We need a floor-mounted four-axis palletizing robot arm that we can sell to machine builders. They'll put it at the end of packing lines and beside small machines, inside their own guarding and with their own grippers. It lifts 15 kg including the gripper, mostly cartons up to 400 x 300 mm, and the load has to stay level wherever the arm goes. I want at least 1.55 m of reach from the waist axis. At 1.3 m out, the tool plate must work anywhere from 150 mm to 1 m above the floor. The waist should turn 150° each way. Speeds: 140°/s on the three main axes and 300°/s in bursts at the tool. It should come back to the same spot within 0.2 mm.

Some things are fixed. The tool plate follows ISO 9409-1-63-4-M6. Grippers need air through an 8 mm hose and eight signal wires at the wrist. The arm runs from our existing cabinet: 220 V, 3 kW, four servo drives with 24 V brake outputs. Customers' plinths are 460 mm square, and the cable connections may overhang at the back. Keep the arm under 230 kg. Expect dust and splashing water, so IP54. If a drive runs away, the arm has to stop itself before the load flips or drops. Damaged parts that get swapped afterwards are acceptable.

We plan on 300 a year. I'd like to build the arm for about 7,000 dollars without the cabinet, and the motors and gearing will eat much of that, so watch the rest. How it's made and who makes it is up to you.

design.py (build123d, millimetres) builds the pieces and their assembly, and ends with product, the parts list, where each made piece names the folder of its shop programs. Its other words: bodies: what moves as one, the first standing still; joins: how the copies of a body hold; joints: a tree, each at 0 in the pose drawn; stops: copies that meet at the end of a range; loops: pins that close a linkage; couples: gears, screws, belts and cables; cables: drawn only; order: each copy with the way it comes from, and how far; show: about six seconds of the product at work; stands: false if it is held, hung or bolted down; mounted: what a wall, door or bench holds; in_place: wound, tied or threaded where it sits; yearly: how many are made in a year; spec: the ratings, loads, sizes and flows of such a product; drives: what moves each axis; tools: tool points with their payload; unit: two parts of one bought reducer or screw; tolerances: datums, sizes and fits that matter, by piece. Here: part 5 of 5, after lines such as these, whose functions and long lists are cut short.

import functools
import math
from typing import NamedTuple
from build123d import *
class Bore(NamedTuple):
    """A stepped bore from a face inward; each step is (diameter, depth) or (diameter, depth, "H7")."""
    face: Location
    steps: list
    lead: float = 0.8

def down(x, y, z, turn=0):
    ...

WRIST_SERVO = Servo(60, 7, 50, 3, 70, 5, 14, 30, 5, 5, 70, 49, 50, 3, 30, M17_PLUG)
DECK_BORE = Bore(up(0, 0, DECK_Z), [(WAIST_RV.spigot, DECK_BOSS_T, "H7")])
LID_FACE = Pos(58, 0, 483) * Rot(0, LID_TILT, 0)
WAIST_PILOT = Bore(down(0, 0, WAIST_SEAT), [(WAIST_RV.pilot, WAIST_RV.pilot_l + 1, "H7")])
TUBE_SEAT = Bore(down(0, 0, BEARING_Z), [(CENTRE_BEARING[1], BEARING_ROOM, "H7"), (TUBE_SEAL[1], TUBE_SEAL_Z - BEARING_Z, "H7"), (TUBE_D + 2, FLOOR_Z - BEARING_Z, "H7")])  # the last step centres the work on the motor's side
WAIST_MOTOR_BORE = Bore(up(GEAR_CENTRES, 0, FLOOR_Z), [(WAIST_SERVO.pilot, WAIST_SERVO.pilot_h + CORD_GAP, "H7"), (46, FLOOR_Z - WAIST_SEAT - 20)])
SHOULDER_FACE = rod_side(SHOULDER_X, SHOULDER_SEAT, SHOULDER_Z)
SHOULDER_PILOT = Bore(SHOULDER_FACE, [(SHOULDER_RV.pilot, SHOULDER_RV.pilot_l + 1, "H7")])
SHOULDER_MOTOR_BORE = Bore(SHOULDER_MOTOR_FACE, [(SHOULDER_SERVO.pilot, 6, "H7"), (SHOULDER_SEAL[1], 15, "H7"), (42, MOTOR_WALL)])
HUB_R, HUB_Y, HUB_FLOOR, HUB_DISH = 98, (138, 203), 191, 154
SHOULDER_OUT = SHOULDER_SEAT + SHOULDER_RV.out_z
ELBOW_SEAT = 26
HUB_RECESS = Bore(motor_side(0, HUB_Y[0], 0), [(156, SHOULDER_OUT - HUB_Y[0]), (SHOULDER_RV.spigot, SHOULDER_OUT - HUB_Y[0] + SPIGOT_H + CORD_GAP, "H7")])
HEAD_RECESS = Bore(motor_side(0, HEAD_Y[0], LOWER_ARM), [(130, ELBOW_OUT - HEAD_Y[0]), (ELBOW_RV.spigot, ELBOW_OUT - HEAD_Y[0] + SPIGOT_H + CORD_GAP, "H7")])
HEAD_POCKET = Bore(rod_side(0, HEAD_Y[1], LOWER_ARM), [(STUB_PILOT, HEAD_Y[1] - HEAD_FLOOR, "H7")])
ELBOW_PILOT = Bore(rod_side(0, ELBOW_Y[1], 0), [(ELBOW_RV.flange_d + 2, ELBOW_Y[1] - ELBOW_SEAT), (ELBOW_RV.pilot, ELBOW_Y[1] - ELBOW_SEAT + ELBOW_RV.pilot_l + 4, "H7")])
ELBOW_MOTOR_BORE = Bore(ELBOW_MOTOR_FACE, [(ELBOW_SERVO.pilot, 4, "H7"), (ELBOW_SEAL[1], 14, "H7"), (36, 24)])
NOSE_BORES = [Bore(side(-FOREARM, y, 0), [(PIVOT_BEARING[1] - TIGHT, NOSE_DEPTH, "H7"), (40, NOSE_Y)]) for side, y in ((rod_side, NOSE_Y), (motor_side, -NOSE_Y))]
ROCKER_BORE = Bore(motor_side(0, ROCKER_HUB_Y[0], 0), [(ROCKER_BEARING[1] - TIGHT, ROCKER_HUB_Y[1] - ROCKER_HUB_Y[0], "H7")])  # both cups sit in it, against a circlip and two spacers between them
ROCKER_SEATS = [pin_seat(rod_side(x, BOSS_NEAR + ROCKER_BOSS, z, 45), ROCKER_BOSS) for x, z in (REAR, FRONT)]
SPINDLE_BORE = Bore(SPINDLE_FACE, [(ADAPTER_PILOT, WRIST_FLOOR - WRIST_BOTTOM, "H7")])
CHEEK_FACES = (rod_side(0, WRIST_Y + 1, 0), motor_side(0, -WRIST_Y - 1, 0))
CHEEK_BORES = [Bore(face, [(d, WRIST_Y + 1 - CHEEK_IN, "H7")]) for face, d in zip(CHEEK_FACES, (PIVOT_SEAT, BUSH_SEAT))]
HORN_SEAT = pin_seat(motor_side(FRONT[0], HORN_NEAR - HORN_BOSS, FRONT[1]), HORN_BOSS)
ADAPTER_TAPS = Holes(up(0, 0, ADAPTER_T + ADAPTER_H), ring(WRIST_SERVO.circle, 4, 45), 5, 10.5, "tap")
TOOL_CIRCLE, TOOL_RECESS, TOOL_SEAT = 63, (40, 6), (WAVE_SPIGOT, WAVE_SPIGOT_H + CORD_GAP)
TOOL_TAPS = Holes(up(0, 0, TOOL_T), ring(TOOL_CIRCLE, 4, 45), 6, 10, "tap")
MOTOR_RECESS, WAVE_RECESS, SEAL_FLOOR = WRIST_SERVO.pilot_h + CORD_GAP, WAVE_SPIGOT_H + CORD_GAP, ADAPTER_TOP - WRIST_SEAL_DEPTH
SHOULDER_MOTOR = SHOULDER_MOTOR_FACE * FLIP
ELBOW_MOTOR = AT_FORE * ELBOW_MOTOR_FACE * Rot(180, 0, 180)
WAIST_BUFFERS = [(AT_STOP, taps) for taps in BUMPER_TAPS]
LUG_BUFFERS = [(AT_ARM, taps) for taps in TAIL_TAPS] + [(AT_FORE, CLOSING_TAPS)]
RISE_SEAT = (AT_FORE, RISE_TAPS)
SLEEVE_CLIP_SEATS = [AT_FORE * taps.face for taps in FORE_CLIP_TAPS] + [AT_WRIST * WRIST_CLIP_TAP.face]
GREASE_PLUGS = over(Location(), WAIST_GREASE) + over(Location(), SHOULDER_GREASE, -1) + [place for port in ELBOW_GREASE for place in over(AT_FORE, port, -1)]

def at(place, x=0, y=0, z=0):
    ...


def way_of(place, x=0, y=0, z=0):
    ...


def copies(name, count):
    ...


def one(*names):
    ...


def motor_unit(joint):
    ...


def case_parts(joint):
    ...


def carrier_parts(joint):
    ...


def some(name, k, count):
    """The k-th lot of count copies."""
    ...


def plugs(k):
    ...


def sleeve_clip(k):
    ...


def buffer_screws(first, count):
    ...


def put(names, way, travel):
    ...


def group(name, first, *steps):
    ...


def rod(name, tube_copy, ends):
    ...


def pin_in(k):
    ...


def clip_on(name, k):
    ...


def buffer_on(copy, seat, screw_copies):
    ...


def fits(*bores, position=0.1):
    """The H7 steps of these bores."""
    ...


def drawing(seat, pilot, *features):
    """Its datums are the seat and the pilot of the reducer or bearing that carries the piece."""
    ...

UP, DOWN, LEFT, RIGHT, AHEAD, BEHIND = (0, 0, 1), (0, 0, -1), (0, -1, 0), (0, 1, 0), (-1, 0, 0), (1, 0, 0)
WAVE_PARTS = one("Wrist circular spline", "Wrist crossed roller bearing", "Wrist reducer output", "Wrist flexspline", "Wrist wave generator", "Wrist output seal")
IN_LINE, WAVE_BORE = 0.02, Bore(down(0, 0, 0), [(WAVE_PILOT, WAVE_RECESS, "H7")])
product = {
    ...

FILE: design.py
    # The harness is pulled in before the clips, saddles, plugs and connector plate are closed on it, and the tube's O-ring is stretched over the tube
    "order": [
        {"put": one("Pedestal")}, put(copies("Blanking plug", 4), UP, 12), put(copies("Guide screw with thread sealant", 2), UP, 30), put("Output dowel-1", UP, 20),
        put("Waist stop-1", UP, 90), put(copies("Stop screw", 2), UP, 130), *[step for k in (0, 1) for step in buffer_on(f"Waist buffer-{k + 1}", WAIST_BUFFERS[k], buffer_screws(k + 1, 1))],
        # The centre gear lies flat on the press's table while its bearing is pressed on by the inner ring.
        group("centre gear", "Centre gear-1", put(one("Centre bearing inner ring", "Centre bearing outer ring"), UP, 12)),
        group("waist reducer", case_parts("Waist") + carrier_parts("Waist") + one("Waist input sleeve", "Waist input bearing"), put("@centre gear", UP, 20), put(copies("Gear screw with thread lock", 6), UP, 25)),
        group("turntable", "Turntable-1", put("Tube seal-1", DOWN, 80), put("Case dowel-1", DOWN, 15), put("@waist reducer", DOWN, 70), put(copies("Waist case screw", 12), DOWN, 45)),
        put("@turntable", UP, 100), put(copies("Deck screw", 9), DOWN, 45),
        group("cable tube", "Cable tube-1", put("Tube liner-1", UP, 150), {"put": one("Tube O-ring"), "in_place": "opened"}), put("@cable tube", DOWN, 330), put(copies("Tube screw", 4), DOWN, 20),
        put("Push-in fitting-1", DOWN, 12), put(copies("Harness guide", 2), DOWN, 20),
        put(copies("Grease plug", 2) + some("Blanking plug", 2, 2), UP, 15), put(copies("Blanking plug", 10)[6:], LEFT, 15),
        clip_on("Waist harness bracket", 1), put("@waist harness bracket", UP, 250), put(some("Bracket screw", 1, 2), UP, 12),
        group("waist motor", motor_unit("Waist"), put("Waist pinion-1", DOWN, 50), put("Pinion washer-1", DOWN, 10), put("Pinion screw with thread lock-1", DOWN, 20), put(plugs(0), BEHIND, 10)),
        put("Waist motor O-ring-1", UP, 10), put("@waist motor", UP, 300), put(copies("Waist motor screw with thread sealant", 4), UP, 30),
        put("Shoulder input seal-1", LEFT, 180), put("Case dowel-2", RIGHT, 15), put(case_parts("Shoulder") + carrier_parts("Shoulder"), RIGHT, 70),
        put("Shoulder stop ring-1", RIGHT, 45), put(copies("Shoulder case screw", 12), RIGHT, 40), put("Grease plug-3", way_of(GREASE_PLUGS[2], z=1), 12),
        group("shoulder motor", motor_unit("Shoulder"), put("Shoulder input gear-1", RIGHT, 35), put("Shoulder input screw with thread lock-1", RIGHT, 40), put(plugs(1), way_of(SHOULDER_MOTOR, 1), 10)),
        put("@shoulder motor", LEFT, 220), put(copies("Shoulder motor screw", 4), LEFT, 30),
        put(copies("Post dowel", 2), RIGHT, 15), put("Rod post-1", RIGHT, 50), put(copies("Post screw", 4), RIGHT, 40), put("Eye bolt-1", UP, 20),
        put("Conduit flange-1", RIGHT, 10), put(copies("Conduit flange screw", 4), RIGHT, 15), put("Conduit gland-1", RIGHT, 15),
        group("lower arm", "Lower arm-1", put(copies("Output dowel", 3)[1:], LEFT, 45), put(one("Hub O-ring", "Head O-ring"), LEFT, 30),
              *[step for k in (0, 1) for step in buffer_on(f"Lug buffer-{k + 1}", LUG_BUFFERS[k], buffer_screws(2 * k + 3, 2))]),
        put("@lower arm", RIGHT, 60), put(copies("Hub screw", 9), RIGHT, 65), put("Grease relief valve-1", RIGHT, 30),
        group("elbow motor", motor_unit("Elbow"), put("Elbow input gear-1", RIGHT, 25), put("Elbow input screw with thread lock-1", RIGHT, 40)),
        group("forearm", "Forearm-1", put("Elbow input seal-1", LEFT, 50), put("Elbow case dowel-1", RIGHT, 35), put(case_parts("Elbow") + carrier_parts("Elbow"), RIGHT, 75),
              put(copies("Elbow case screw", 12), RIGHT, 45), *buffer_on("Lug buffer-3", LUG_BUFFERS[2], buffer_screws(7, 2)), put("Rise switch-1", RIGHT, 30), put("Switch nut-1", RIGHT, 12),
              *buffer_on("Rise buffer-1", RISE_SEAT, buffer_screws(9, 2)), put("@elbow motor", LEFT, 85), put(copies("Elbow motor screw", 4), LEFT, 25),
              *[put(f"Grease plug-{k + 1}", way_of(GREASE_PLUGS[k], z=1), 12) for k in (3, 4)], put(plugs(2), way_of(ELBOW_MOTOR, 1), 10),
              *[step for k, side in ((1, RIGHT), (2, LEFT)) for step in (put([f"Pivot bearing cup-{k}", f"Pivot bearing cone-{k}"], side, 30), put(f"Pivot seal-{k}", side, 12))]),
        put("@forearm", LEFT, 40), put(copies("Head screw", 9), RIGHT, 70), put("Rocker stub-1", RIGHT, 15), put(copies("Stub screw with thread lock", 6), RIGHT, 25),
        group("rocker", "Rocker-1", put("Rocker circlip-1", LEFT, 30), put("Rocker spacer-1", LEFT, 30), put(one("Rocker bearing cup", "Rocker bearing cone"), LEFT, 30), put("Rocker seal-1", LEFT, 12)),
        put("@rocker", RIGHT, 70), put("Rocker spacer-2", RIGHT, 35), put(["Rocker bearing cup-2", "Rocker bearing cone-2"], RIGHT, 35), put("Rocker locknut-1", RIGHT, 20), put("Rocker cap-1", RIGHT, 10), put(copies("Rocker cap screw", 4), RIGHT, 16),
        group("wrist drive", "Wrist adapter-1", put("Wrist input seal-1", UP, 20), put("Wrist motor O-ring-1", UP, 10), put(motor_unit("Wrist"), UP, 40), put(copies("Wrist motor screw", 4), UP, 20),
              put("Wrist case O-ring-1", DOWN, 10), put(WAVE_PARTS, DOWN, 30), put("Wrist input screw with thread lock-1", DOWN, 55)),
        group("tool flange", "Tool flange-1", put("Tool flange dowel-1", UP, 15)),
        group("wrist", "Wrist housing-1", put(["Push-in fitting-2", "Tool socket-1"], UP, 22), put("Wrist case dowel-1", DOWN, 10), put("@wrist drive", DOWN, 160), put(copies("Wrist case screw", 10), DOWN, 40), put("Tool flange O-ring-1", DOWN, 10), put("@tool flange", DOWN, 10),
              put(copies("Tool flange screw with thread lock", 8), DOWN, 30), put("Wrist grease plug-1", DOWN, 18), put(plugs(3), BEHIND, 10)),
        put("@wrist", AHEAD, 100), put("Wrist shaft-1", RIGHT, 125), put("Pivot shim-1", LEFT, 25), put("Wrist bush-1", LEFT, 30), put("Pivot locknut-1", LEFT, 16),
        put(some("Pivot screw with thread lock", 0, 4), RIGHT, 18), put(some("Pivot screw with thread lock", 1, 4), LEFT, 18),
        rod("rear rod", "Rear rod tube-1", (0, 1)), put("@rear rod", BEHIND, 80), *pin_in(0), *pin_in(1),
        rod("top rod", "Top rod tube-1", (2, 3)), put("@top rod", UP, 70), *pin_in(2), *pin_in(3),
        put(copies("Conduit saddle", 3), RIGHT, 10), put(copies("Saddle screw", 6), RIGHT, 12),
        *[put(name, way_of(SLEEVE_CLIP_SEATS[k], z=1), 12) for k in range(3) for name in sleeve_clip(k)],
        clip_on("Base harness bracket", 0),
        group("connector plate", "Connector plate-1", put(copies("Standoff", 4) + one("Earth stud"), BEHIND, 20), *[put(name, AHEAD, 18) for name in one("Earth lock washer", "Earth terminal", "Earth nut")],
              put("@base harness bracket", AHEAD, 10), put(copies("Bracket screw", 2), AHEAD, 12), put(one("Power socket", "Signal socket"), BEHIND, 25),
              put(copies("Socket screw", 8), BEHIND, 12), put(copies("Bulkhead union", 2) + one("Vent"), BEHIND, 25), put(copies("Bulkhead nut", 2), AHEAD, 22), put("Encoder board-1", AHEAD, 10), put(copies("Board screw", 4), AHEAD, 12)),
        put("@connector plate", BEHIND, 120), put(copies("Plate lock washer", 8), BEHIND, 5), put(copies("Plate screw", 8), BEHIND, 14),
        put("Battery gasket-1", BEHIND, 5), put("Battery cover-1", BEHIND, 5), put(copies("Battery cover screw", 6), BEHIND, 14), put("Floor cover-1", DOWN, 12), put(copies("Floor screw with thread lock", 8), DOWN, 12),
        put("Waist lid-1", way_of(LID_FACE, z=1), 30), put(copies("Lid screw", 6), way_of(LID_FACE, z=1), 30), put("Shoulder cover-1", LEFT, 80), put(copies("Cover screw", 4), LEFT, 30),
    ],
    "show": [
        {"move": {"waist": -60, "shoulder": 45, "elbow": 30, "flange": -90}, "seconds": 1.2},
        {"move": {"waist": -60, "shoulder": 80, "elbow": 40, "flange": -90}, "seconds": 0.8},
        {"move": {"waist": -60, "shoulder": 35, "elbow": 30, "flange": -90}, "seconds": 0.8},
        {"move": {"waist": 110, "shoulder": 35, "elbow": 30, "flange": 180}, "seconds": 1.6},
        {"move": {"waist": 110, "shoulder": 75, "elbow": 55, "flange": 180}, "seconds": 0.8},
        {"move": {"waist": 0, "shoulder": 0, "elbow": 0, "flange": 0}, "seconds": 1.4},
    ],
    # A motor's pilot runs true with its reducer's within IN_LINE, and so do the seats of the wrist pivot with each other.
    "tolerances": {
        "Pedestal": drawing(at(DECK_BORE.face, 0, 50), DECK_BORE, fits(DECK_BORE)),
        "Turntable": drawing(at(SHOULDER_FACE, 0, 90), SHOULDER_PILOT, fits(SHOULDER_PILOT, SHOULDER_MOTOR_BORE, position=IN_LINE), fits(WAIST_PILOT, TUBE_SEAT, WAIST_MOTOR_BORE, position=0.03)),
        "Lower arm": drawing(at(HUB_RECESS.face, 0, 70, HUB_Y[0] - SHOULDER_OUT), HUB_RECESS, fits(HUB_RECESS, HEAD_RECESS, HEAD_POCKET)),
        "Forearm": drawing((0, ELBOW_SEAT, 61), ELBOW_PILOT, fits(ELBOW_PILOT, ELBOW_MOTOR_BORE, *NOSE_BORES, position=IN_LINE)),
        "Rocker": drawing(at(ROCKER_BORE.face, 0, 36), ROCKER_BORE, fits(ROCKER_BORE, *[bore for bore, taps in ROCKER_SEATS])),
        "Wrist housing": drawing(at(CHEEK_FACES[1], 22, 22), CHEEK_BORES[1], fits(*CHEEK_BORES, position=IN_LINE), fits(SPINDLE_BORE, HORN_SEAT[0])),
        "Wrist adapter": drawing((0, 45, 0), WAVE_BORE, fits(WAVE_BORE, Bore(ADAPTER_TAPS.face, [(WRIST_SERVO.pilot, MOTOR_RECESS, "H7")]), position=IN_LINE)),
        "Tool flange": drawing((0, 22, 0), Bore(down(0, 0, 0), [(*TOOL_SEAT, "H7")]), fits(Bore(TOOL_TAPS.face, [(*TOOL_RECESS, "H7")]), position=0.05)),
    },
    "stands": False,
    "mounted": one("Pedestal"),
    # Motors and plugs are IP65 by themselves; connector plate, floor cover, conduit flange, lid, cover, wrist adapter and the waist's carrier are bedded in liquid sealant, and screws into the rooms with thread sealant
    "spec": {"grams": 206000, "volts": 220, "watts": 3000, "ip": 54},
}
